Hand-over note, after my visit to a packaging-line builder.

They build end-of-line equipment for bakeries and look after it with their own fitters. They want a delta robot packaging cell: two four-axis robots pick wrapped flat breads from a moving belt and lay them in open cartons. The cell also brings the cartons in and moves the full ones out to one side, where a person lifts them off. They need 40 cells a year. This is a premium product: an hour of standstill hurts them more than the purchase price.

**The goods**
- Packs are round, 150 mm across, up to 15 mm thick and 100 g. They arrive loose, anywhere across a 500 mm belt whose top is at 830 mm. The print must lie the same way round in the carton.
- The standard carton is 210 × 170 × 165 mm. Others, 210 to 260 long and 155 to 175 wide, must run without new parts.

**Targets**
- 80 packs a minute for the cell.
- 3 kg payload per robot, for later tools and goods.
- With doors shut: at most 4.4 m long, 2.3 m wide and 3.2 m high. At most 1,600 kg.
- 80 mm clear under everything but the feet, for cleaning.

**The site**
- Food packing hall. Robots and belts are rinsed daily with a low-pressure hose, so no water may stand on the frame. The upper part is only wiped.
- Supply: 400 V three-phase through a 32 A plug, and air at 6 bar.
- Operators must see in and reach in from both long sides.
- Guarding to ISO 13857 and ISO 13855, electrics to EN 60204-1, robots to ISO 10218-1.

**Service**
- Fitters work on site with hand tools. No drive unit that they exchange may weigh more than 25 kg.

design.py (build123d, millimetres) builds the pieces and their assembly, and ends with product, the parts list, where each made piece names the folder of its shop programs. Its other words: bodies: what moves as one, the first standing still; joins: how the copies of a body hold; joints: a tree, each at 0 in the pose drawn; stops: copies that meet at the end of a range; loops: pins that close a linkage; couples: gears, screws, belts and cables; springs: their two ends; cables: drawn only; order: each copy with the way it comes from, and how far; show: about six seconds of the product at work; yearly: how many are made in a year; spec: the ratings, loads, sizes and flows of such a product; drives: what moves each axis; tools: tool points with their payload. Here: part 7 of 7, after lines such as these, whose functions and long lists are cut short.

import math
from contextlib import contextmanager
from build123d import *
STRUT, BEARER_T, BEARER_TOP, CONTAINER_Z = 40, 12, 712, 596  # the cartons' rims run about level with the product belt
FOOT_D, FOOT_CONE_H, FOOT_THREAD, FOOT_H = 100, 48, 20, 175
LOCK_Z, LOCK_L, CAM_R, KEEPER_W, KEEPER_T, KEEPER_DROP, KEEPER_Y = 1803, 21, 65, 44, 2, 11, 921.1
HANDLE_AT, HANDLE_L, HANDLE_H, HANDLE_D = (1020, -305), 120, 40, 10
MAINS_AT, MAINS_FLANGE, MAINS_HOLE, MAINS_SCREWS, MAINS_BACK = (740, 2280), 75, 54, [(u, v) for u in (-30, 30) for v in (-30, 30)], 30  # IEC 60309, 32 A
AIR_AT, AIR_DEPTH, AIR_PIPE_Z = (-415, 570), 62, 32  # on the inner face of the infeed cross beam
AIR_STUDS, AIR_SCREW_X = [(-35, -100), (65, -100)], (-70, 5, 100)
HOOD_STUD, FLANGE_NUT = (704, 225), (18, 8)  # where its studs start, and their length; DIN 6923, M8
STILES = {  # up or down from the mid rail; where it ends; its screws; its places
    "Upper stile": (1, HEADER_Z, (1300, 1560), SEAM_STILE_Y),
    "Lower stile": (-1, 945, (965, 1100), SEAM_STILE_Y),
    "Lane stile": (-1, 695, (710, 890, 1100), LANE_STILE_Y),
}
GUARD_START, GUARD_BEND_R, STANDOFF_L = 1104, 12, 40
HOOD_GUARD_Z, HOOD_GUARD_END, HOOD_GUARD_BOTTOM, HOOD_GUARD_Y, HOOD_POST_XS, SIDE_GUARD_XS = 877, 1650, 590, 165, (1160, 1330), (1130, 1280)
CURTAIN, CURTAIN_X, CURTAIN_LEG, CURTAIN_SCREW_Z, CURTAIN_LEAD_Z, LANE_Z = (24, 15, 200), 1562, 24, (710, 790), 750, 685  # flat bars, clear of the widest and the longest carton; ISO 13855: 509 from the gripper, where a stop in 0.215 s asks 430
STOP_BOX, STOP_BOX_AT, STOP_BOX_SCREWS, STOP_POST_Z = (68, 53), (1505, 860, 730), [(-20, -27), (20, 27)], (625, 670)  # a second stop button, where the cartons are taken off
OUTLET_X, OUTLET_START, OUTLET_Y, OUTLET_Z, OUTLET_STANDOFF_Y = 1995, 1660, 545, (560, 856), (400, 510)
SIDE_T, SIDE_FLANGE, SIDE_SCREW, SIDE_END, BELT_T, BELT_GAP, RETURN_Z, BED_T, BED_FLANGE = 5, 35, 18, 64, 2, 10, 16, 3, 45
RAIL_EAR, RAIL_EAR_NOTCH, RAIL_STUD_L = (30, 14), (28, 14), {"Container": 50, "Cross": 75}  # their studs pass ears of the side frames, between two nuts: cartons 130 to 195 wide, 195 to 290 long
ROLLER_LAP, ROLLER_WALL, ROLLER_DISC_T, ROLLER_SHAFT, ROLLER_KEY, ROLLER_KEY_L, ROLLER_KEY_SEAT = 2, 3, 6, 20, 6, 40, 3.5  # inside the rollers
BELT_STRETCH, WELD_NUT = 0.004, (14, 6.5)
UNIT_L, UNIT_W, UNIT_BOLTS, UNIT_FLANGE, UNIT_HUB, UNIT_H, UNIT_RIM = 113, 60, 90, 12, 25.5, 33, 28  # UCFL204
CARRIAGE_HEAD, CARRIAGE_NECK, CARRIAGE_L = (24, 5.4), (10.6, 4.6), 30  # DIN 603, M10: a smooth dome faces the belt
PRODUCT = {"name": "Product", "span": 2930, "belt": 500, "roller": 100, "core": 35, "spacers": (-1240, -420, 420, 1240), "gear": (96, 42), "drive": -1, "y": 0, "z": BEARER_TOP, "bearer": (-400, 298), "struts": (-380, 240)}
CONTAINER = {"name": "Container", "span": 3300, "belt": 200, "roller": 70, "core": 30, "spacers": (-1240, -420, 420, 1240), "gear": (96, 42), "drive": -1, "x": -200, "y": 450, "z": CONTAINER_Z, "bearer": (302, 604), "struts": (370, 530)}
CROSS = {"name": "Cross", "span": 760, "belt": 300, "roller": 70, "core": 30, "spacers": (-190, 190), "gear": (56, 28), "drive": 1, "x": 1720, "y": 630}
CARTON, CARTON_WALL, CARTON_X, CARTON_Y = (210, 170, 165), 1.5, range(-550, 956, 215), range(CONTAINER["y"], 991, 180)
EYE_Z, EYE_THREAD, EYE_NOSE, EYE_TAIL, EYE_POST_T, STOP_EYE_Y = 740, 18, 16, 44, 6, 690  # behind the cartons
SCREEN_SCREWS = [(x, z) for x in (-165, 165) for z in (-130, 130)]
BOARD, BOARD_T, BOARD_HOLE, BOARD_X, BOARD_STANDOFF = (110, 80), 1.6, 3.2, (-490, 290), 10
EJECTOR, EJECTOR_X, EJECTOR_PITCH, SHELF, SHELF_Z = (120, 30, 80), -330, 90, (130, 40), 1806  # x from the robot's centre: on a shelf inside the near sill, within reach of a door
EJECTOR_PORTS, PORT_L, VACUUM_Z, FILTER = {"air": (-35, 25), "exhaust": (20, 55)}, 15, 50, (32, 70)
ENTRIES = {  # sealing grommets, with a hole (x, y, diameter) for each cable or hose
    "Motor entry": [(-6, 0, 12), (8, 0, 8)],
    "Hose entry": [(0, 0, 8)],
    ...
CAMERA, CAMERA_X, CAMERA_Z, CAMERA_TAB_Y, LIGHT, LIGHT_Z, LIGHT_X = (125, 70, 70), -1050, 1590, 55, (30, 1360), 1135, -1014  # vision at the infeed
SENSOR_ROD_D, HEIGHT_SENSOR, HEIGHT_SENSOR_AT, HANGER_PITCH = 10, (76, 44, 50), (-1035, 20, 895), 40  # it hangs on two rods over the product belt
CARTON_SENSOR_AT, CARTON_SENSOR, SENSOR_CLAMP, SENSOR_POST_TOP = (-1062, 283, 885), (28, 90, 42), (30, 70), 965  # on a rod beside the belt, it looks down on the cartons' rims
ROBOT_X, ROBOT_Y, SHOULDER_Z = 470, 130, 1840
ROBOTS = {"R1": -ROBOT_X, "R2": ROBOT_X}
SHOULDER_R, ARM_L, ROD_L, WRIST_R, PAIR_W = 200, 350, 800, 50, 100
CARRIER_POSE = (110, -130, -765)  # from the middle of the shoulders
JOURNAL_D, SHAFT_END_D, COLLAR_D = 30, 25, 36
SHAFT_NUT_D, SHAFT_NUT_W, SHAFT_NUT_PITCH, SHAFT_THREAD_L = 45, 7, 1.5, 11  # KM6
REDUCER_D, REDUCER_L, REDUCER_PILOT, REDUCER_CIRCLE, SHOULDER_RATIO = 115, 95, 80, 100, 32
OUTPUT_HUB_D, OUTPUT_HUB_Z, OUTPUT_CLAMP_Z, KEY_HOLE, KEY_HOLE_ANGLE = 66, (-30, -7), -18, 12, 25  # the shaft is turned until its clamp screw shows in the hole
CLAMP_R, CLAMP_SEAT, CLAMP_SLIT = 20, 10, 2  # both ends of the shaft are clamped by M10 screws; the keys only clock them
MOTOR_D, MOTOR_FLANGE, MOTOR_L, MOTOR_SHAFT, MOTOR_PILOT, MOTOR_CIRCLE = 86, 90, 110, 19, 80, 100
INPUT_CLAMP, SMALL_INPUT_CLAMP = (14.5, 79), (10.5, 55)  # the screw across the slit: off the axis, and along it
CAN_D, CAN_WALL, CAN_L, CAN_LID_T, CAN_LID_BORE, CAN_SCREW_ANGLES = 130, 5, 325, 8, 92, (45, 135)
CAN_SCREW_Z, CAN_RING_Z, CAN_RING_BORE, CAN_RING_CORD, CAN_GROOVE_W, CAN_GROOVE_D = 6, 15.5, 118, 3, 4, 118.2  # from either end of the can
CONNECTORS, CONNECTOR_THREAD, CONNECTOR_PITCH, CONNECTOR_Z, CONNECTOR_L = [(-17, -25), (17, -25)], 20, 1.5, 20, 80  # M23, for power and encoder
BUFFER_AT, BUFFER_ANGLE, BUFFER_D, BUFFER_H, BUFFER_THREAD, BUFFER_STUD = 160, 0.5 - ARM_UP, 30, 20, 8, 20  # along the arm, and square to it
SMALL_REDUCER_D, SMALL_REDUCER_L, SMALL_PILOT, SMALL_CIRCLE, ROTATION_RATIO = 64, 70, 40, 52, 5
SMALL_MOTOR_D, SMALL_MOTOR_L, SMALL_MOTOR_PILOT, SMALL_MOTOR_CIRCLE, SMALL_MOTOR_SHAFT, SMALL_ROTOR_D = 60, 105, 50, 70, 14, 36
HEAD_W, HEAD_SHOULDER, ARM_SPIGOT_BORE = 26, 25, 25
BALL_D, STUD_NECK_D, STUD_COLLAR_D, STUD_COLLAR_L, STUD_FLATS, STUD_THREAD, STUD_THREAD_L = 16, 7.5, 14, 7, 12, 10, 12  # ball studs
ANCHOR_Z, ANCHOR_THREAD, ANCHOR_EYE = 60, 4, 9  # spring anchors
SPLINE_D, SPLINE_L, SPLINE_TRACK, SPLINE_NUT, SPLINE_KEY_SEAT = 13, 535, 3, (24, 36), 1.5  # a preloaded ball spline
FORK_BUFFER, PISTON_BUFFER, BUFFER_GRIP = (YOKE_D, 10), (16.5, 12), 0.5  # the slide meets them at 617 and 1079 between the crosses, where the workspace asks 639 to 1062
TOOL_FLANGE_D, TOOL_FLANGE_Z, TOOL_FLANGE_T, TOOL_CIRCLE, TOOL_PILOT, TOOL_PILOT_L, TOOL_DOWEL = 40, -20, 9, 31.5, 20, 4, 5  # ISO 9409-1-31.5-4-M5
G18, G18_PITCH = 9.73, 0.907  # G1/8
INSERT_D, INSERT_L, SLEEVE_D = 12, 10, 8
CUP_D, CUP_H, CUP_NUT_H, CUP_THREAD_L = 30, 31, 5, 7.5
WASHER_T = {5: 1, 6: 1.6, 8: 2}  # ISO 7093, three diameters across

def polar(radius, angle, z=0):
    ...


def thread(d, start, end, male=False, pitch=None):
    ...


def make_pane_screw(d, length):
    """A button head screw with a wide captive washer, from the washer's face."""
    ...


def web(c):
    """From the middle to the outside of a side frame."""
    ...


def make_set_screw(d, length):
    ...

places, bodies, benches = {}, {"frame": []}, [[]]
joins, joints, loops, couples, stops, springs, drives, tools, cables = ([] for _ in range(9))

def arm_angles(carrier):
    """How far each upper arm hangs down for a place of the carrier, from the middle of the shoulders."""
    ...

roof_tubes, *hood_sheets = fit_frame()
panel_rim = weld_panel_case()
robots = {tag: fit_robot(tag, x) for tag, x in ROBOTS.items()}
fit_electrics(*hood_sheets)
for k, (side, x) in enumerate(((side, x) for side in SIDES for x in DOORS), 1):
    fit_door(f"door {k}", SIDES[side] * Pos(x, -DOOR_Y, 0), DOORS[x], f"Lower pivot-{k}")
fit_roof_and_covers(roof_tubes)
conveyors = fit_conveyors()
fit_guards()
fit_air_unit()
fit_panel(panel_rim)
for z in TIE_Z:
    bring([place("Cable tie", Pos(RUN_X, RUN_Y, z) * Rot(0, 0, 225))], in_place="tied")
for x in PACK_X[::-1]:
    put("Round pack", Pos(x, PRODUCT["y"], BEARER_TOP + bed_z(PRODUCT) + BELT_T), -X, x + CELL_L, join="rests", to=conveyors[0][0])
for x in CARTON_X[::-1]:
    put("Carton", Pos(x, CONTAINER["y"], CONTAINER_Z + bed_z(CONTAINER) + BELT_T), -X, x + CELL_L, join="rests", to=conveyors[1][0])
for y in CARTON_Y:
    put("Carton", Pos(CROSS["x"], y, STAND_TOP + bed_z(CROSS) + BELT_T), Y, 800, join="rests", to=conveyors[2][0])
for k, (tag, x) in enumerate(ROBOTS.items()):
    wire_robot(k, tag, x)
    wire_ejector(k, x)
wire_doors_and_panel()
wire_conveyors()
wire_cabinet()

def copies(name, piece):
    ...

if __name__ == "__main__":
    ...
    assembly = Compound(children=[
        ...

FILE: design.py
        *copies("Pane screw M5x12", make_pane_screw(5, 12)),  # Pane screw M5x12
        *copies("Pane screw M5x16", make_pane_screw(5, 16)),  # Pane screw M5x16
        *copies("Pane screw M6x10", make_pane_screw(6, 10)),  # Pane screw M6x10
        *copies("Pane screw M6x16", make_pane_screw(6, 16)),  # Pane screw M6x16
        *copies("Pane screw M6x20", make_pane_screw(6, 20)),  # Pane screw M6x20
        *copies("Pane screw M8x16", make_pane_screw(8, 16)),  # Pane screw M8x16
        *copies("Pane screw M8x20", make_pane_screw(8, 20)),  # Pane screw M8x20
        *copies("Pane screw M8x25", make_pane_screw(8, 25)),  # Pane screw M8x25
        *copies("Set screw M5x5", make_set_screw(5, 5)),  # Set screw M5x5
        *copies("Set screw M5x6", make_set_screw(5, 6)),  # Set screw M5x6
        *copies("Set screw M6x10", make_set_screw(6, 10)),  # Set screw M6x10
    ])

STAINLESS, ALUMINIUM, HARD_ALUMINIUM, ACETAL, STEEL = "stainless steel 304", "aluminium 6061-T6", "aluminium 7075-T6", "acetal (POM)", "stainless steel"
SHOULDER_MOTOR = "brushless servo motor 1.2 kW 400 V, 3 N m rated, 9 N m peak, 6000 rpm, with spring brake 24 V 4 N m and multi-turn absolute encoder"
SHOULDER_REDUCER = "planetary reducer size 115, 32:1, two stages, 3 arcmin, keyed hollow output 25 with clamping hub, clamping input hub 19"
ROTATION_MOTOR = "brushless servo motor 400 W 400 V, 1.3 N m rated, 3.8 N m peak, 5000 rpm, with absolute encoder"
ROTATION_REDUCER = "planetary reducer size 64, 5:1, output 12 with cross hole, clamping input hub 14"
CARDAN = "stainless universal joint DIN 808 with sealed needle bearings, free of play, 25 x 56, bores 12, 45 degrees, 15 N m, 4000 rpm"
BALL_SPLINE = f"stainless ball spline 13 x {SPLINE_L}, preloaded, with wipers, 21 N m, ends machined"
SUCTION_CUP = "bellows suction cup 30 mm, 1.5 folds, silicone, G1/8 male, 24 N"
GEARMOTOR = "right-angle geared motor 0.37 kW 400 V, 92 rpm, 30 N m, keyed hollow shaft 20, with incremental encoder"
SMALL_GEARMOTOR = "worm geared motor 90 W 400 V, 92 rpm, 6 N m, keyed hollow shaft 20"
FLANGE_BEARING = "stainless oval flange bearing UCFL204, bore 20"
LATCH = "quarter-turn latch with detents, M22x1.5, grip 21"
LAMP = "LED signal lamp 24 V 3 W, three colours, 40 mm, plug-in foot"
LINE_LIGHT = f"LED line light {LIGHT[1]} mm, 24 V 45 W, IP67, with a terminal box: a gland for its cable and an M12 socket for one sensor"
TOUCH_PANEL = "15 inch touch panel 24 V 25 W, IP66 front"
STOP_BUTTON = "emergency stop button 22 mm, two NC contacts 24 V, with yellow collar"
STOP_STATION = "emergency stop button in a box 68 x 68 with terminals and two glands, two NC contacts 24 V, IP66"
AIR_UNIT = "air service unit G1/2: inlet pipe with a coupling plug, branch block with a gauge port, lockable, venting shut-off valve, and filter regulator, 0.5 to 10 bar, with two push-in outlets 8"
DARK, CLEAR_PANE = "#2b3038 paint", "clear"
PANEL_THREAD = thread(22, (0, 0, 0), (0, 0, -9), True, 1.5)
STANDARDS = {"Cap screw": "ISO4762", "Button screw": "ISO7380", "Set screw": "ISO4026", "Hex bolt": "ISO4017", "Nut": "ISO4032", "Dowel": "ISO2338"}


def made(material=STAINLESS, finish=STEEL, **more):
    return {"material": material, "finish": finish, **more}


def bought(what, finish, grams=None, material=None, **more):
    return {"bought": what, "finish": finish, **({"grams": grams} if grams else {}), **({"material": material} if material else {}), **more}


def tapped_circle(d, circle, start, z, depth):
    return [thread(d, polar(circle / 2, start + a, z), polar(circle / 2, start + a, z + depth)) for a in (0, 90, 180, 270)]


def hex_spacer(d, length):
    return bought(f"stainless hexagon spacer M{d} x {length}, male and female", STEEL, material=STAINLESS, threads=[thread(d, (0, 0, 0), (0, 0, -1.5 * d), True), thread(d, (0, 0, length), (0, 0, length - 2 * d - 1))])


pieces = {
    # frame and top housing
    **{name: made() for name in ("Post", "Post plate", "Side rail", "End rail", "Header", "Cross beam", "Product strut", "Container strut", "Product bearer", "Container bearer", "Tab", "Rail tab", *STILES, "Pane boss", "Cable shield", "Cable bracket", "Eye post", "Sensor hanger", "Sensor post", "Sill", "Sill cap", "Eave", "Hood post", "Roof rail", "Hood beam", "Robot beam", "Robot pillar", "Robot pad")},
    **{name: made() for name in ("Ceiling", "Deck wall", "Cabinet floor", "Seam strip", "Corner strip", "Maker plate", "End panel", "Cabinet end", "Infeed end", "Outfeed roof", "Infeed roof", "Cover", "Cover hanger", "Cover eye", "Latch keeper", "Column flange", "Column stem", "Mounting plate", "Plate boss", "Earth boss", "Hose hanger", "Ejector shelf", "Air plate")},
    "Levelling foot": bought("stainless levelling foot, base 100, M20, 20 kN", STEEL, 950, STAINLESS, threads=[thread(FOOT_THREAD, (0, 0, FOOT_CONE_H + 8), (0, 0, FOOT_H), True)]),
    "Latch body": bought(LATCH, "black paint", 40, "zinc", threads=[thread(22, (0, 0, 0), (0, 0, 1 - LOCK_L), True, 1.5)]),
    "Latch plug": bought(LATCH, "black paint", 20, "zinc", threads=[thread(5, (0, 0, -LOCK_L - 2.5), (0, 0, 10 - LOCK_L))]),
    "Latch cam": bought("flat cam 65 for a quarter-turn latch, square 8", STEEL, 30, STAINLESS),
    "Panel nut": bought("lock nut M22x1.5, flat", "nickel", 7, "brass", threads=[thread(22, (0, 0, 0), (0, 0, 4), pitch=1.5)]),
    "Outlet filter": bought("clip-in outlet filter 204 x 204, IP54", "#d9dcdc plastic", 400, "ABS"),
    "Filter fan": bought("clip-in filter fan 250 x 250, 24 V 20 W, 120 m3/h, IP54", "#d9dcdc plastic", 1400, "ABS"),
    "Name plate": made("acrylic", "white plastic"),
    "Signal lamp foot": bought(LAMP, "black plastic", 50, "PA6"),
    "Signal lamp": bought(LAMP, "#c9ccd6 plastic", 120, "PC"),
    "Roof handle": bought("stainless bow handle 120, M5", STEEL, 110, STAINLESS, threads=[thread(5, (0, s * HANDLE_L / 2, 0), (0, s * HANDLE_L / 2, 12)) for s in (-1, 1)]),
    "Cover handle": bought("stainless bow handle 120, to weld on", STEEL, 110, STAINLESS),
    "Grommet": bought("open grommet for a 35 hole in 2 mm sheet", "black rubber", 4, "rubber EPDM"),
    "Small grommet": bought("open grommet for a 20 hole in 2 mm sheet", "black rubber", 2, "rubber EPDM"),
    "Motor grommet": bought("sealing grommet for a 70 hole in 2 mm sheet, on a body of 59", "black rubber", 10, "rubber EPDM"),
    **{name: bought(f"sealing grommet for a 35 hole in 2 mm sheet, IP65, pierced for {' + '.join(str(d) for *_, d in bores)} mm", "black rubber", 6, "rubber EPDM") for name, bores in ENTRIES.items()},
    "Roof seal": bought("self-adhesive soft EPDM foam tape 40 x 3, 10 m, cut and joined", "black rubber", 150, "foam"),
    "Sill seal": bought("self-adhesive soft EPDM foam strip 12 x 14", "black rubber", 25, "foam"),
    **{name: made("foam", "black rubber") for name in ("Seam seal", "Panel gasket")},  # soft EPDM, self-adhesive
    "Cable gland": bought("cable gland M22x1.5, IP68", "nickel", 40, "brass", threads=[PANEL_THREAD]),
    "Cable tray": bought("stainless wire cable tray 50 x 30 with a hanging side, wire 4, cut to 1400", STEEL, material=STAINLESS),
    "Cable tie": bought("cable tie 4.8 x 200, nylon, 220 N", "black plastic", 1, "PA6", flexible=True),
    # doors and guards
    **{name: made() for name in ("Right door bar", "Right door bow", "Left door bar", "Left door bow", "Door boss", "Door stop", "Target lug", "Lower pivot", "Upper pivot", "Light shield", "Outlet rail", "Guard block", "Pane block", "Seam link")},
    **{name: made("PC", CLEAR_PANE) for name in ("Door pane", "Upper end pane", "Lower end pane", "Outfeed bottom pane", "Infeed bottom pane", "Infeed pane", "Side guard", "Near wall", "Far wall", "Outlet lid")},
    **{name: made("PET", CLEAR_PANE) for name in ("Belt hood", "Outlet guard", "Infeed hood", "Infeed tunnel")},
    **{f"Pane screw M{d}x{length}": bought(f"stainless button head screw M{d} x {length} with a captive washer {3 * d}", STEEL, material=STAINLESS, threads=[thread(d, (0, 0, 0), (0, 0, WASHER_T[d] - length), True)]) for d, length in ((5, 12), (5, 16), (6, 10), (6, 16), (6, 20), (8, 16), (8, 20), (8, 25))},
    "Door bush": made(ACETAL, "white plastic"),
    "Pivot pin": made("stainless steel 303"),
    "Door handle": made(ALUMINIUM, "anodised aluminium"),
    "Door switch": bought("coded safety switch with a monitored, spring-applied locking bolt of 3000 N, a catch of 30 N and an escape release, 24 V 8 W, two safety outputs", STEEL, 450),
    "Switch target": bought("coded locking stud for a safety switch, M8", STEEL, 30, STAINLESS, threads=[thread(8, (0, 0, 0), (0, 0, -16), True)]),
    "Light curtain": bought("sender or receiver of a flat safety light curtain, type 4, 14 mm, 200 high, 15 ms, 24 V 3 W, IP67, that lets plain boxes by and stops for all else", "anodised aluminium", 110, threads=[thread(5, (0, z, 0), (0, z, 9)) for z in CURTAIN_SCREW_Z]),

    "Stop box": bought(STOP_STATION, "#e8d020 plastic", 130, "ABS", threads=[thread(5, (*screw, 0), (*screw, 9)) for screw in STOP_BOX_SCREWS]),
    "Stop box head": bought(STOP_STATION, "#d01830 plastic", 28, "PA6"),
    "Short standoff": hex_spacer(8, STANDOFF_L),
    "Outlet standoff": hex_spacer(8, OUTLET_X - CROSS["x"] - web(CROSS)),
    "Hood standoff": hex_spacer(8, HOOD_GUARD_Z - BEARER_TOP - SIDE_T),
    "Hood stud": bought(f"stainless threaded rod DIN 976, M8 x {HOOD_STUD[1]}", STEEL, material=STAINLESS, threads=[thread(8, (0, 0, 0), (0, 0, HOOD_STUD[1]), True)]),
    "Flange nut": bought("stainless flange nut DIN 6923, M8", STEEL, material=STAINLESS, threads=[thread(8, (0, 0, 0), (0, 0, FLANGE_NUT[1]))]),
    # conveyors and their stands
    **{f"{c['name']} {part}": made() for c in (PRODUCT, CONTAINER, CROSS) for part in ("drive side", "far side", "bed", "spacer", "roller", "drive shaft", "idler shaft")},
    # A belt is drawn as the idler stretches it; a worn one is cut, and the new one spliced in place
    **{f"{c['name']} belt": bought(f"endless food belt, polyurethane on polyester, {c['belt']} x {(2 * c['span'] + math.pi * c['roller']) * (1 - BELT_STRETCH):.0f}", "#eceef2 plastic", material="TPU") for c in (PRODUCT, CONTAINER, CROSS)},
    **{name: made() for name in ("Large roller disc", "Small roller disc", "Large torque arm", "Small torque arm", "Long belt guide", "Container rail", "Cross rail", "Jack lug", "Transfer plate", "Transfer ledge", "Stop post", "Saddle")},
    **{name: made("mild steel S235", DARK) for name in ("Stand leg", "Stand post", "Stand top", "Stand boss", "Stand rail", "Stand tie", "Stand foot plate", "Clamp plate", "Twin clamp plate", "Infeed upright", "Upright arm", "Wide stub", "Product brace", "Container brace", "Product brace bearer", "Container brace bearer", "Brace stub", "Brace tie")},
    "Weld nut": bought("stainless square weld nut M8, DIN 928", STEEL, 7, STAINLESS, threads=[thread(8, (0, 0, 0), (0, 0, WELD_NUT[1]))]),
    **{f"{name} rail stud": bought(f"stainless weld stud ISO 13918 PT, M6 x {length}", STEEL, material=STAINLESS, threads=[thread(6, (0, 0, 1), (0, 0, length), True)]) for name, length in RAIL_STUD_L.items()},
    "Bearing cover": bought("closed push-on cover for an oval flange bearing 204, over its shaft end and nuts", "#3a2620 plastic", 55, "PP"),
    "Photo eye": bought("diffuse photo-eye M18x1, 24 V 1 W, IP69K", STEEL, 45, STAINLESS, threads=[thread(EYE_THREAD, (0, 0, 0), (0, 0, -EYE_NOSE), True, 1)]),
    "Photo eye nut": bought("stainless lock nut M18x1, flat", STEEL, 7, STAINLESS, threads=[thread(EYE_THREAD, (0, 0, 0), (0, 0, 4), pitch=1)]),
    "Flange bearing": bought(FLANGE_BEARING, STEEL, 400, STAINLESS),
    "Flange bearing ring": bought(FLANGE_BEARING, STEEL, 100, STAINLESS, threads=[thread(5, (0, ROLLER_SHAFT / 2, UNIT_H - 4), (0, UNIT_RIM / 2, UNIT_H - 4))]),
    "Carriage bolt": bought(f"stainless carriage bolt M10 x {CARRIAGE_L}, DIN 603", STEEL, material=STAINLESS, threads=[thread(10, (0, 0, -SIDE_T), (0, 0, -CARRIAGE_L), True)]),
    "Key 6x6x40": bought("parallel key DIN 6885 A, 6 x 6 x 40", STEEL, 11),
    "Gearmotor": bought(GEARMOTOR, "#5a7686 paint", 10500),
    "Gearmotor hub": bought(GEARMOTOR, STEEL, 700),
    "Belt encoder": bought(GEARMOTOR, "anodised aluminium", 300),
    "Small gearmotor": bought(SMALL_GEARMOTOR, "#3a2620 paint", 3200),
    "Small gearmotor hub": bought(SMALL_GEARMOTOR, STEEL, 380),
    "Carton": bought("open carton 210 x 170 x 165", "#d4d8de paint", 150, "card", prop=True),
    "Round pack": bought("wrapped flat bread 150 mm", "#e6e4de plastic", 90, prop=True),
    # operator panel, cabinet and sensors
    **{name: made() for name in ("Panel case", "Panel rim", "Panel back", "Panel arm", "Panel flange")},
    "Touch panel": bought(TOUCH_PANEL, "#8d979c paint", 3600, threads=[thread(5, (x, z, 0), (x, z, 7)) for x, z in SCREEN_SCREWS]),
    "Touch screen": bought(TOUCH_PANEL, "#dfe3f0 plastic", 400, "glass"),
    "Key switch": bought("key switch 22 mm, 24 V", "black plastic", 70, threads=[PANEL_THREAD]),
    "Push button": bought("lit push button 22 mm, 24 V", "#c8ccd0 plastic", 45, threads=[PANEL_THREAD]),
    "Release button": bought("guarded push button 22 mm, hold to run, four NO contacts 24 V 3 A DC-13, IP67", "#e8d020 plastic", 70, threads=[PANEL_THREAD]),
    "Stop button": bought(STOP_BUTTON, "#d01830 plastic", 70, threads=[PANEL_THREAD]),
    "Stop collar": bought(STOP_BUTTON, "#e8d020 plastic", 12),
    "Main switch": bought("lockable main switch, three poles, 400 V 32 A, centre fixing", "#d01830 plastic", 200, threads=[PANEL_THREAD]),
    "Mains inlet": bought("mains inlet plug IEC 60309, 400 V 32 A, five pins, for a panel", "#d01830 plastic", 220, "PA6", threads=[thread(5, (*screw, 0), (*screw, 10)) for screw in MAINS_SCREWS]),
    "Earth lug": bought("crimp ring terminal M5, toothed, yellow, 4-6 mm2", "#e8d020 plastic", 3, "copper"),
    "Mains filter": bought("mains filter 3 x 400 V 30 A", "zinc steel", 1500),
    "Servo drive": bought("servo drive 400 V, 4 A rated, 12 A peak, with DC link terminals, brake chopper, safe stop 1 and safe torque off", "#40454c plastic", 1700),
    "Braking resistor": bought("braking resistor 47 ohm 500 W with thermal switch", "anodised aluminium", 1500),
    "Industrial PC": bought("industrial PC 24 V 60 W for motion and vision, with 16 inputs and 16 outputs of 0.5 A", "#40454c plastic", 2800),
    "Conveyor drive": bought("frequency inverter 400 V 0.75 kW, with safe torque off", "#40454c plastic", 1400),
    "Circuit breaker": bought("circuit breaker 400 V 25 A, four poles", "#d9dcdc plastic", 480),
    "Robot breaker": bought("circuit breaker 400 V 16 A, three poles", "#d9dcdc plastic", 300),
    "Branch breaker": bought("circuit breaker 400 V 6 A, three poles", "#d9dcdc plastic", 300),
    "Contactor": bought("contactor 400 V 25 A, coil 24 V, with mirror contact", "#d9dcdc plastic", 550),
    "Power supply": bought("power supply 400 V to 24 V 40 A, with an electronic fuse on each output", "zinc steel", 1600),
    "Safety controller": bought("safety controller 24 V, 20 inputs, 8 safe semiconductor outputs 2 A with off-delays", "#e8d020 plastic", 450),
    "Brake relay": bought("safety relay 24 V 2 W, two force-guided contacts in series, 5 A DC-13, with feedback contact", "#e8d020 plastic", 190),
    "Terminal strip": bought("terminal strip, 32 ways 4 mm2, with earth terminals", "#9aa0a4 plastic", 450),
    "Brake board": made("FR4", "green plastic"),
    "Board standoff": hex_spacer(3, BOARD_STANDOFF),
    "Vacuum ejector": bought("compact vacuum ejector 6 bar, with vacuum valve, blow-off valve 130 l/min (24 V 2 W each) and vacuum switch on one M12 plug, piped exhaust 12, IP65", "black plastic", 450, threads=[*[thread(5, (s * EJECTOR_PITCH / 2, 0, 0), (s * EJECTOR_PITCH / 2, 0, 12)) for s in (-1, 1)], thread(G18, (EJECTOR[0] / 2, 0, VACUUM_Z), (EJECTOR[0] / 2 - 9, 0, VACUUM_Z))]),
    "Vacuum filter": bought("in-line vacuum filter with a clear bowl and a washable element, 30 micron, G1/8 male, push-in 8", CLEAR_PANE, 35, "PC", threads=[thread(G18, (0, 0, 0), (0, 0, -7), True)]),
    "Exhaust silencer": bought("bulkhead silencer M22x1.5, push-in 12", "#d9dcdc plastic", 40, ACETAL, threads=[PANEL_THREAD]),
    "Air regulator": bought(AIR_UNIT, "#3a2620 paint", 650, threads=[thread(6, (AIR_SCREW_X[0], 0, 0), (AIR_SCREW_X[0], 0, 12))]),
    "Air valve": bought(AIR_UNIT, "#a03c28 plastic", 350, threads=[thread(6, (AIR_SCREW_X[1], 0, 0), (AIR_SCREW_X[1], 0, 12))]),
    "Air branch": bought(AIR_UNIT, "anodised aluminium", 750, threads=[thread(6, (AIR_SCREW_X[2], 0, 0), (AIR_SCREW_X[2], 0, 12)), thread(G18, (AIR_SCREW_X[2], 0, AIR_DEPTH), (AIR_SCREW_X[2], 0, AIR_DEPTH - 9))]),
    "Air gauge": bought("pressure gauge 40 mm, 0 to 10 bar, G1/8 at the back", "black plastic", 50, threads=[thread(G18, (0, 0, 0), (0, 0, -7), True)]),
    "Camera": bought("line scan camera 24 V 6 W in an IP67 case", "anodised aluminium", 900),
    "Line light": bought(LINE_LIGHT, "anodised aluminium", 1900),
    "Light head": bought(LINE_LIGHT, "#24404c plastic", 160, "PA6"),
    "Light plug": bought(LINE_LIGHT, "#e8d020 plastic", 12, "PA6"),
    "Light gland": bought(LINE_LIGHT, "white plastic", 10, "PA6"),
    "Height sensor": bought("laser distance sensor 24 V 2 W, IP69K, that finds packs lying one on another, with a clamp for two rods of 10", "#2b3038 plastic", 180, threads=[thread(5, (-SENSOR_ROD_D / 2, s * HANGER_PITCH / 2, HEIGHT_SENSOR[2] / 2), (-12, s * HANGER_PITCH / 2, HEIGHT_SENSOR[2] / 2)) for s in (-1, 1)]),
    "Carton sensor": bought("photo-eye with background suppression, 24 V 1 W, IP69K, with a clamp for a rod of 10 and an M12 plug", "black plastic", 150, threads=[thread(5, (SENSOR_ROD_D / 2, 0, SENSOR_CLAMP[1] - 12), (SENSOR_CLAMP[0] / 2, 0, SENSOR_CLAMP[1] - 12))]),
    # robots
    "Base plate": made(ALUMINIUM, "anodised aluminium"),
    "Buffer bracket": made(ALUMINIUM, "anodised aluminium"),
    "Arm buffer": bought("rubber buffer with stud 30 x 20, M8 x 20, 70 Shore A", "black rubber", 35, "rubber", threads=[thread(BUFFER_THREAD, (0, 0, 0), (0, 0, -BUFFER_STUD), True)]),
    "Drive housing": made(ALUMINIUM, "anodised aluminium"),
    "Shoulder shaft": made("stainless steel 303", STEEL),
    "Bearing 6006 inner ring": bought("deep groove ball bearing 6006-2RS C3, 30 x 55 x 13", STEEL, 40),
    "Bearing 6006 outer ring": bought("deep groove ball bearing 6006-2RS C3, 30 x 55 x 13", STEEL, 76),
    "Bearing 6206 inner ring": bought("deep groove ball bearing 6206-2RS C3, 30 x 62 x 16", STEEL, 65),
    "Bearing 6206 outer ring": bought("deep groove ball bearing 6206-2RS C3, 30 x 62 x 16", STEEL, 135),
    "Shaft nut": bought("self-locking slotted nut KM6, M30x1.5", STEEL, 43, threads=[thread(JOURNAL_D, (0, 0, 0), (0, 0, SHAFT_NUT_W), pitch=SHAFT_NUT_PITCH)]),
    "Bearing retainer": made(),
    "Shaft seal": bought("rotary shaft seal 30 x 47 x 7, type A, nbr", "black rubber", 16, "rubber"),
    "Key 8x7x36": bought("parallel key DIN 6885 A, 8 x 7 x 36", STEEL, 15),
    "Bonded seal": bought("bonded seal M8, 8.7 x 14 x 1, stainless and nitrile", STEEL, 0.6, STAINLESS),
    "Shoulder reducer": bought(SHOULDER_REDUCER, "blackened steel", 5200, threads=[*tapped_circle(8, REDUCER_CIRCLE, 0, 0, 18), *tapped_circle(6, MOTOR_CIRCLE, 45, REDUCER_L, -14)]),
    "Shoulder reducer output": bought(SHOULDER_REDUCER, STEEL, 1300, threads=[thread(10, (-CLAMP_R, -CLAMP_SLIT / 2, OUTPUT_CLAMP_Z), (-CLAMP_R, -25, OUTPUT_CLAMP_Z))]),
    "Shoulder reducer input": bought(SHOULDER_REDUCER, STEEL, 300, threads=[thread(5, (INPUT_CLAMP[0], -1, INPUT_CLAMP[1]), (INPUT_CLAMP[0], -13, INPUT_CLAMP[1]))]),
    "Shoulder motor": bought(SHOULDER_MOTOR, "black paint", 2700),
    "Shoulder rotor": bought(SHOULDER_MOTOR, STEEL, 1400),
    "Shoulder brake": bought(SHOULDER_MOTOR, "zinc steel", 700),
    "Shoulder encoder": bought(SHOULDER_MOTOR, "black plastic", 150),
    "Can seal": bought(f"O-ring {CAN_RING_BORE} x {CAN_RING_CORD}, EPDM", "black rubber", 3, "rubber EPDM"),
    "Heat bridge": made(ALUMINIUM, "aluminium"),
    "Drive can": made(ALUMINIUM, "anodised aluminium"),
    "Can lid": made(ALUMINIUM, "anodised aluminium"),
    "Motor connector": bought("angled circular connector M23, 630 V 30 A, keyed, IP67: panel socket M20x1.5 with its plug", "nickel", 190, "zinc", threads=[thread(CONNECTOR_THREAD, (0, 0, 0), (0, 0, -CAN_LID_T), True, CONNECTOR_PITCH)]),
    "Rotation bell": made(ALUMINIUM, "anodised aluminium"),
    "Rotation reducer": bought(ROTATION_REDUCER, "blackened steel", 750, threads=[*tapped_circle(5, SMALL_CIRCLE, 45, 0, 12), *tapped_circle(5, SMALL_MOTOR_CIRCLE, 45, SMALL_REDUCER_L, -12)]),
    "Rotation reducer output": bought(ROTATION_REDUCER, STEEL, 250),
    "Rotation reducer input": bought(ROTATION_REDUCER, STEEL, 80, threads=[thread(4, (SMALL_INPUT_CLAMP[0], -1, SMALL_INPUT_CLAMP[1]), (SMALL_INPUT_CLAMP[0], -9, SMALL_INPUT_CLAMP[1]))]),
    "Rotation motor": bought(ROTATION_MOTOR, "black paint", 850),
    "Rotation rotor": bought(ROTATION_MOTOR, STEEL, 450),
    "Rotation encoder": bought(ROTATION_MOTOR, "black plastic", 150),
    "Arm hub": made(ALUMINIUM, "anodised aluminium"),
    "Hub washer": made(),
    "Hub screw with thread lock": bought("ISO4762 M10x25", STEEL, material=STAINLESS),
    "Arm tube": bought("carbon fibre tube 40 x 36, white coated", "white paint", 105, "carbon fibre"),
    "Elbow head": made(ALUMINIUM, "anodised aluminium", threads=[thread(STUD_THREAD, (-HEAD_W / 2, 0, 0), (HEAD_W / 2, 0, 0))]),
    "Ball stud": made("stainless steel 303", "chrome", threads=[thread(STUD_THREAD, (0, 0, -3), (0, 0, -STUD_THREAD_L), True)]),
    "Rod tube": bought("carbon fibre tube 14 x 12, white coated", "white paint", 42, "carbon fibre"),
    "Ball socket": made(HARD_ALUMINIUM, "white paint"),
    "Socket liner": made(ACETAL, "white plastic"),
    "Spring anchor": bought("stainless spring anchor with eye, M4 x 12", STEEL, 3, STAINLESS, threads=[thread(ANCHOR_THREAD, (0, 0, 0), (0, 0, -12), True)]),
    "Rod spring": made("stainless spring steel 301"),
    "Rod hose clip": bought("elastic twin clip for a 14 tube and an 8 hose", "black rubber", 4, "rubber EPDM"),
    "Arm hose clip": bought("elastic twin clip for a 40 tube and an 8 hose", "black rubber", 9, "rubber EPDM"),
    "Cardan fork": bought(CARDAN, STEEL, 55, STAINLESS),
    "Cardan cross": bought(CARDAN, STEEL, 20, STAINLESS),
    "Spline shaft": bought(BALL_SPLINE, STEEL, 515, "stainless steel 420", threads=[thread(5, (0, 0, SPLINE_L), (0, 0, SPLINE_L - 13))]),
    "Spline nut": bought(BALL_SPLINE, STEEL, 60, "stainless steel 420"),
    **{name: bought(f"buffer ring of cellular polyurethane, {SPLINE_D - BUFFER_GRIP} x {d} x {high}, for a shaft of {SPLINE_D}", "black rubber", grams, "foam") for name, (d, high), grams in (("Fork buffer", FORK_BUFFER, 2.3), ("Piston buffer", PISTON_BUFFER, 0.6))},
    "Slide tube": made("aluminium 6063-T6", "dark grey anodised aluminium"),
    "Tube plug": made(HARD_ALUMINIUM, "black anodised aluminium"),
    "Slide guide": made(ALUMINIUM, "black anodised aluminium"),
    "Slide piston": made(ACETAL, "black plastic"),
    "Carrier": made(ALUMINIUM, "black anodised aluminium", threads=[thread(STUD_THREAD, *[Vector(WRIST_R, s * HEAD_W / 2).rotate(Axis.Z, a) for s in (-1, 1)]) for a in (0, 120, 240)]),
    "Bearing 6902 inner ring": {"bought": "BEARING 6902"},
    "Bearing 6902 outer ring": {"bought": "BEARING 6902"},
    "Tool shaft": made("stainless steel 303", STEEL),
    "Tool circlip": bought("external circlip DIN 471, 15 x 1", STEEL, 1, "stainless spring steel 301", flexible=True),
    "Vacuum ring": made(ALUMINIUM, "black anodised aluminium"),
    "Ring seal": bought("ORING 15x1.5", "black rubber"),
    "Vacuum elbow": bought("push-in swivel elbow G1/8, 8 mm tube", "white plastic", 12, "PA6", threads=[thread(G18, (0, 0, 0), (0, 0, -5.5), True)]),
    "Gripper seal": bought("ORING 15x2", "black rubber"),
    "Gripper": made("PA12", "white plastic"),
    "Gripper sleeve": bought("knurled compression limiter for M5, 8 x 12", "brass", 3, "brass"),
    "Cup insert": bought("knurled heat-set insert G1/8", "brass", 4, "brass", threads=[thread(G18, (0, 0, 0), (0, 0, INSERT_L))]),
    "Cup fitting": bought(SUCTION_CUP, "black anodised aluminium", 5, "aluminium", threads=[thread(G18, (0, 0, 0), (0, 0, CUP_THREAD_L), True)]),
    "Suction cup": bought(SUCTION_CUP, "white plastic", 3.5, "silicone rubber", flexible=True),
}
for name, piece in pieces.items():
    if "bought" not in piece:
        piece["folder"] = name.lower().replace(" ", "_")
for name in places:  # screws, nuts and pins, all stainless A2; every thread on the robots, ball studs too, is set with food-grade thread lock
    kind, _, size = name.rpartition(" ")
    if kind in STANDARDS:
        pieces[name] = bought(f"{STANDARDS[kind]} {size}", STEEL, material=STAINLESS)


def pick_and_place():
    """Each robot dips to the belt, lifts, crosses over a carton, turns the gripper and dips into it; the two work in turn.
    The carton belts index and never run together: the cross belt takes the carton from the stop rail, and stands while the next is pushed up to it."""
    index = lambda c, pitch, beat: round(math.degrees(2 * pitch / (c["roller"] + BELT_T)) * min(max(beat / 3, 0), 1))
    home, belt_y, box_y = arm_angles(CARRIER_POSE), PRODUCT["y"] - ROBOT_Y, CONTAINER["y"] - ROBOT_Y
    for k in range(8):
        move = {"Product belt": (k + 1) * 90, "Cross belt": index(CROSS, CARTON_Y.step, k + 1), "Container belt": -index(CONTAINER, CARTON_X.step, k - 4)}
        for (tag, x), lag in zip(ROBOTS.items(), (0, 2)):
            box_x = min(CARTON_X, key=lambda at: abs(at - x)) - x
            above, inside = (box_x, box_y, -700), (box_x, box_y, -920)
            round_trip = [((80, belt_y, -785), 0), ((60, belt_y, -640), 0), (above, 180), (inside, 180), (above, 180), ((-260, belt_y, -640), 90), ((-240, belt_y, -785), 0), ((-100, belt_y, -640), 0)]
            carrier, turn = round_trip[(k + lag) % len(round_trip)]
            move |= {f"{tag}.{n} shoulder": round(a - a0, 1) for n, (a, a0) in enumerate(zip(arm_angles(carrier), home), 1)} | {f"{tag} rotation": turn}
        yield {"move": move, "seconds": 0.75}


product = {
    "name": "Delta robot packaging cell",
    "yearly": 40,
    "pieces": pieces,
    "bodies": bodies,
    "joins": joins,
    "joints": joints,
    "loops": loops,
    "couples": couples,
    "stops": stops,
    "springs": springs,
    "drives": drives,
    "tools": tools,
    # Rails: 3 x 400 V 25 A from the mains inlet, by main switch, breaker, filter and two contactors in series (black, 4 mm2), to a comb of breakers:
    # 16 A for each robot's four servo drives (2.5 mm2) and 6 A for each inverter (1.5 mm2). Another of 6 A, ahead of the contactors, feeds the power supply.
    # 565 to 780 V DC: a robot's four drives share one link (red, 2.5 mm2); the chopper of its third shoulder drive works into that robot's resistor, 13 kW peak.
    # 24 V, 21 A of 40, from the supply's fused outputs to PC, safety controller, both brake relays (2.3 A each) and terminals; the line light takes its 2 A from the feed-through of the PC.
    # 6 bar air from the service unit to each ejector (pale grey), which draws through its filter (white) and blows out of the cell (black).
    # Earth runs from the inlet to the mounting plate, from there to the terminals, to a boss on the welded frame, by a coiled lead to one on each cabinet cover, and on in each motor cable.
    # Each shoulder and rotation motor: its own servo drive, 4 A rated and 12 A peak, by an orange cable of 12 (4 x 1.5 mm2, with the brake's pair);
    # its encoder by a grey one of 8. Each brake (24 V 0.75 A): a channel of its robot's brake board, switched by the PC and fed through that robot's brake relay.
    # Brake release: 24 V passes the mirror contacts of both contactors, so only while the drives are dead, to a button for each robot. Held down,
    # one of its contacts feeds that robot's brake board past the relay, and three switch the channels.
    # Each conveyor motor: its own inverter, by an orange cable, the belt encoders likewise. The violet bus links the PC to all drives;
    # a grey chain from the safety controller brings them their 24 V, and safe stop on two channels.
    # Camera, carton sensor, height sensor (by the light's terminal box and cream cable), signal lamp (three outputs) and each ejector (vacuum, blow-off, and the switch that proves a pick): the PC, which also feeds them.
    # Fans: the terminals. Touch panel: the PC (violet), and 24 V in the panel's grey cable.
    # Stop button (two channels), key switch and buttons by that cable, the six door switches, and by one black cable the outlet's stop button and
    # light curtain (two channels each, and its 24 V), and by another the light curtain in the tunnel's mouth: the safety controller. It has the drives brake under power,
    # after 0.2 s takes their torque away and drops both contactors and both brake relays, and frees the door locks at standstill: seven outputs, 2 A at most.
    "cables": cables,
    "order": benches[0],
    "show": list(pick_and_place()),
    "spec": {"grams": 1300000, "volts": 400, "watts": 6000, "mates": [[f"Tool shaft-{k}", f"PCD {TOOL_CIRCLE}"] for k in (1, 2)]},
}
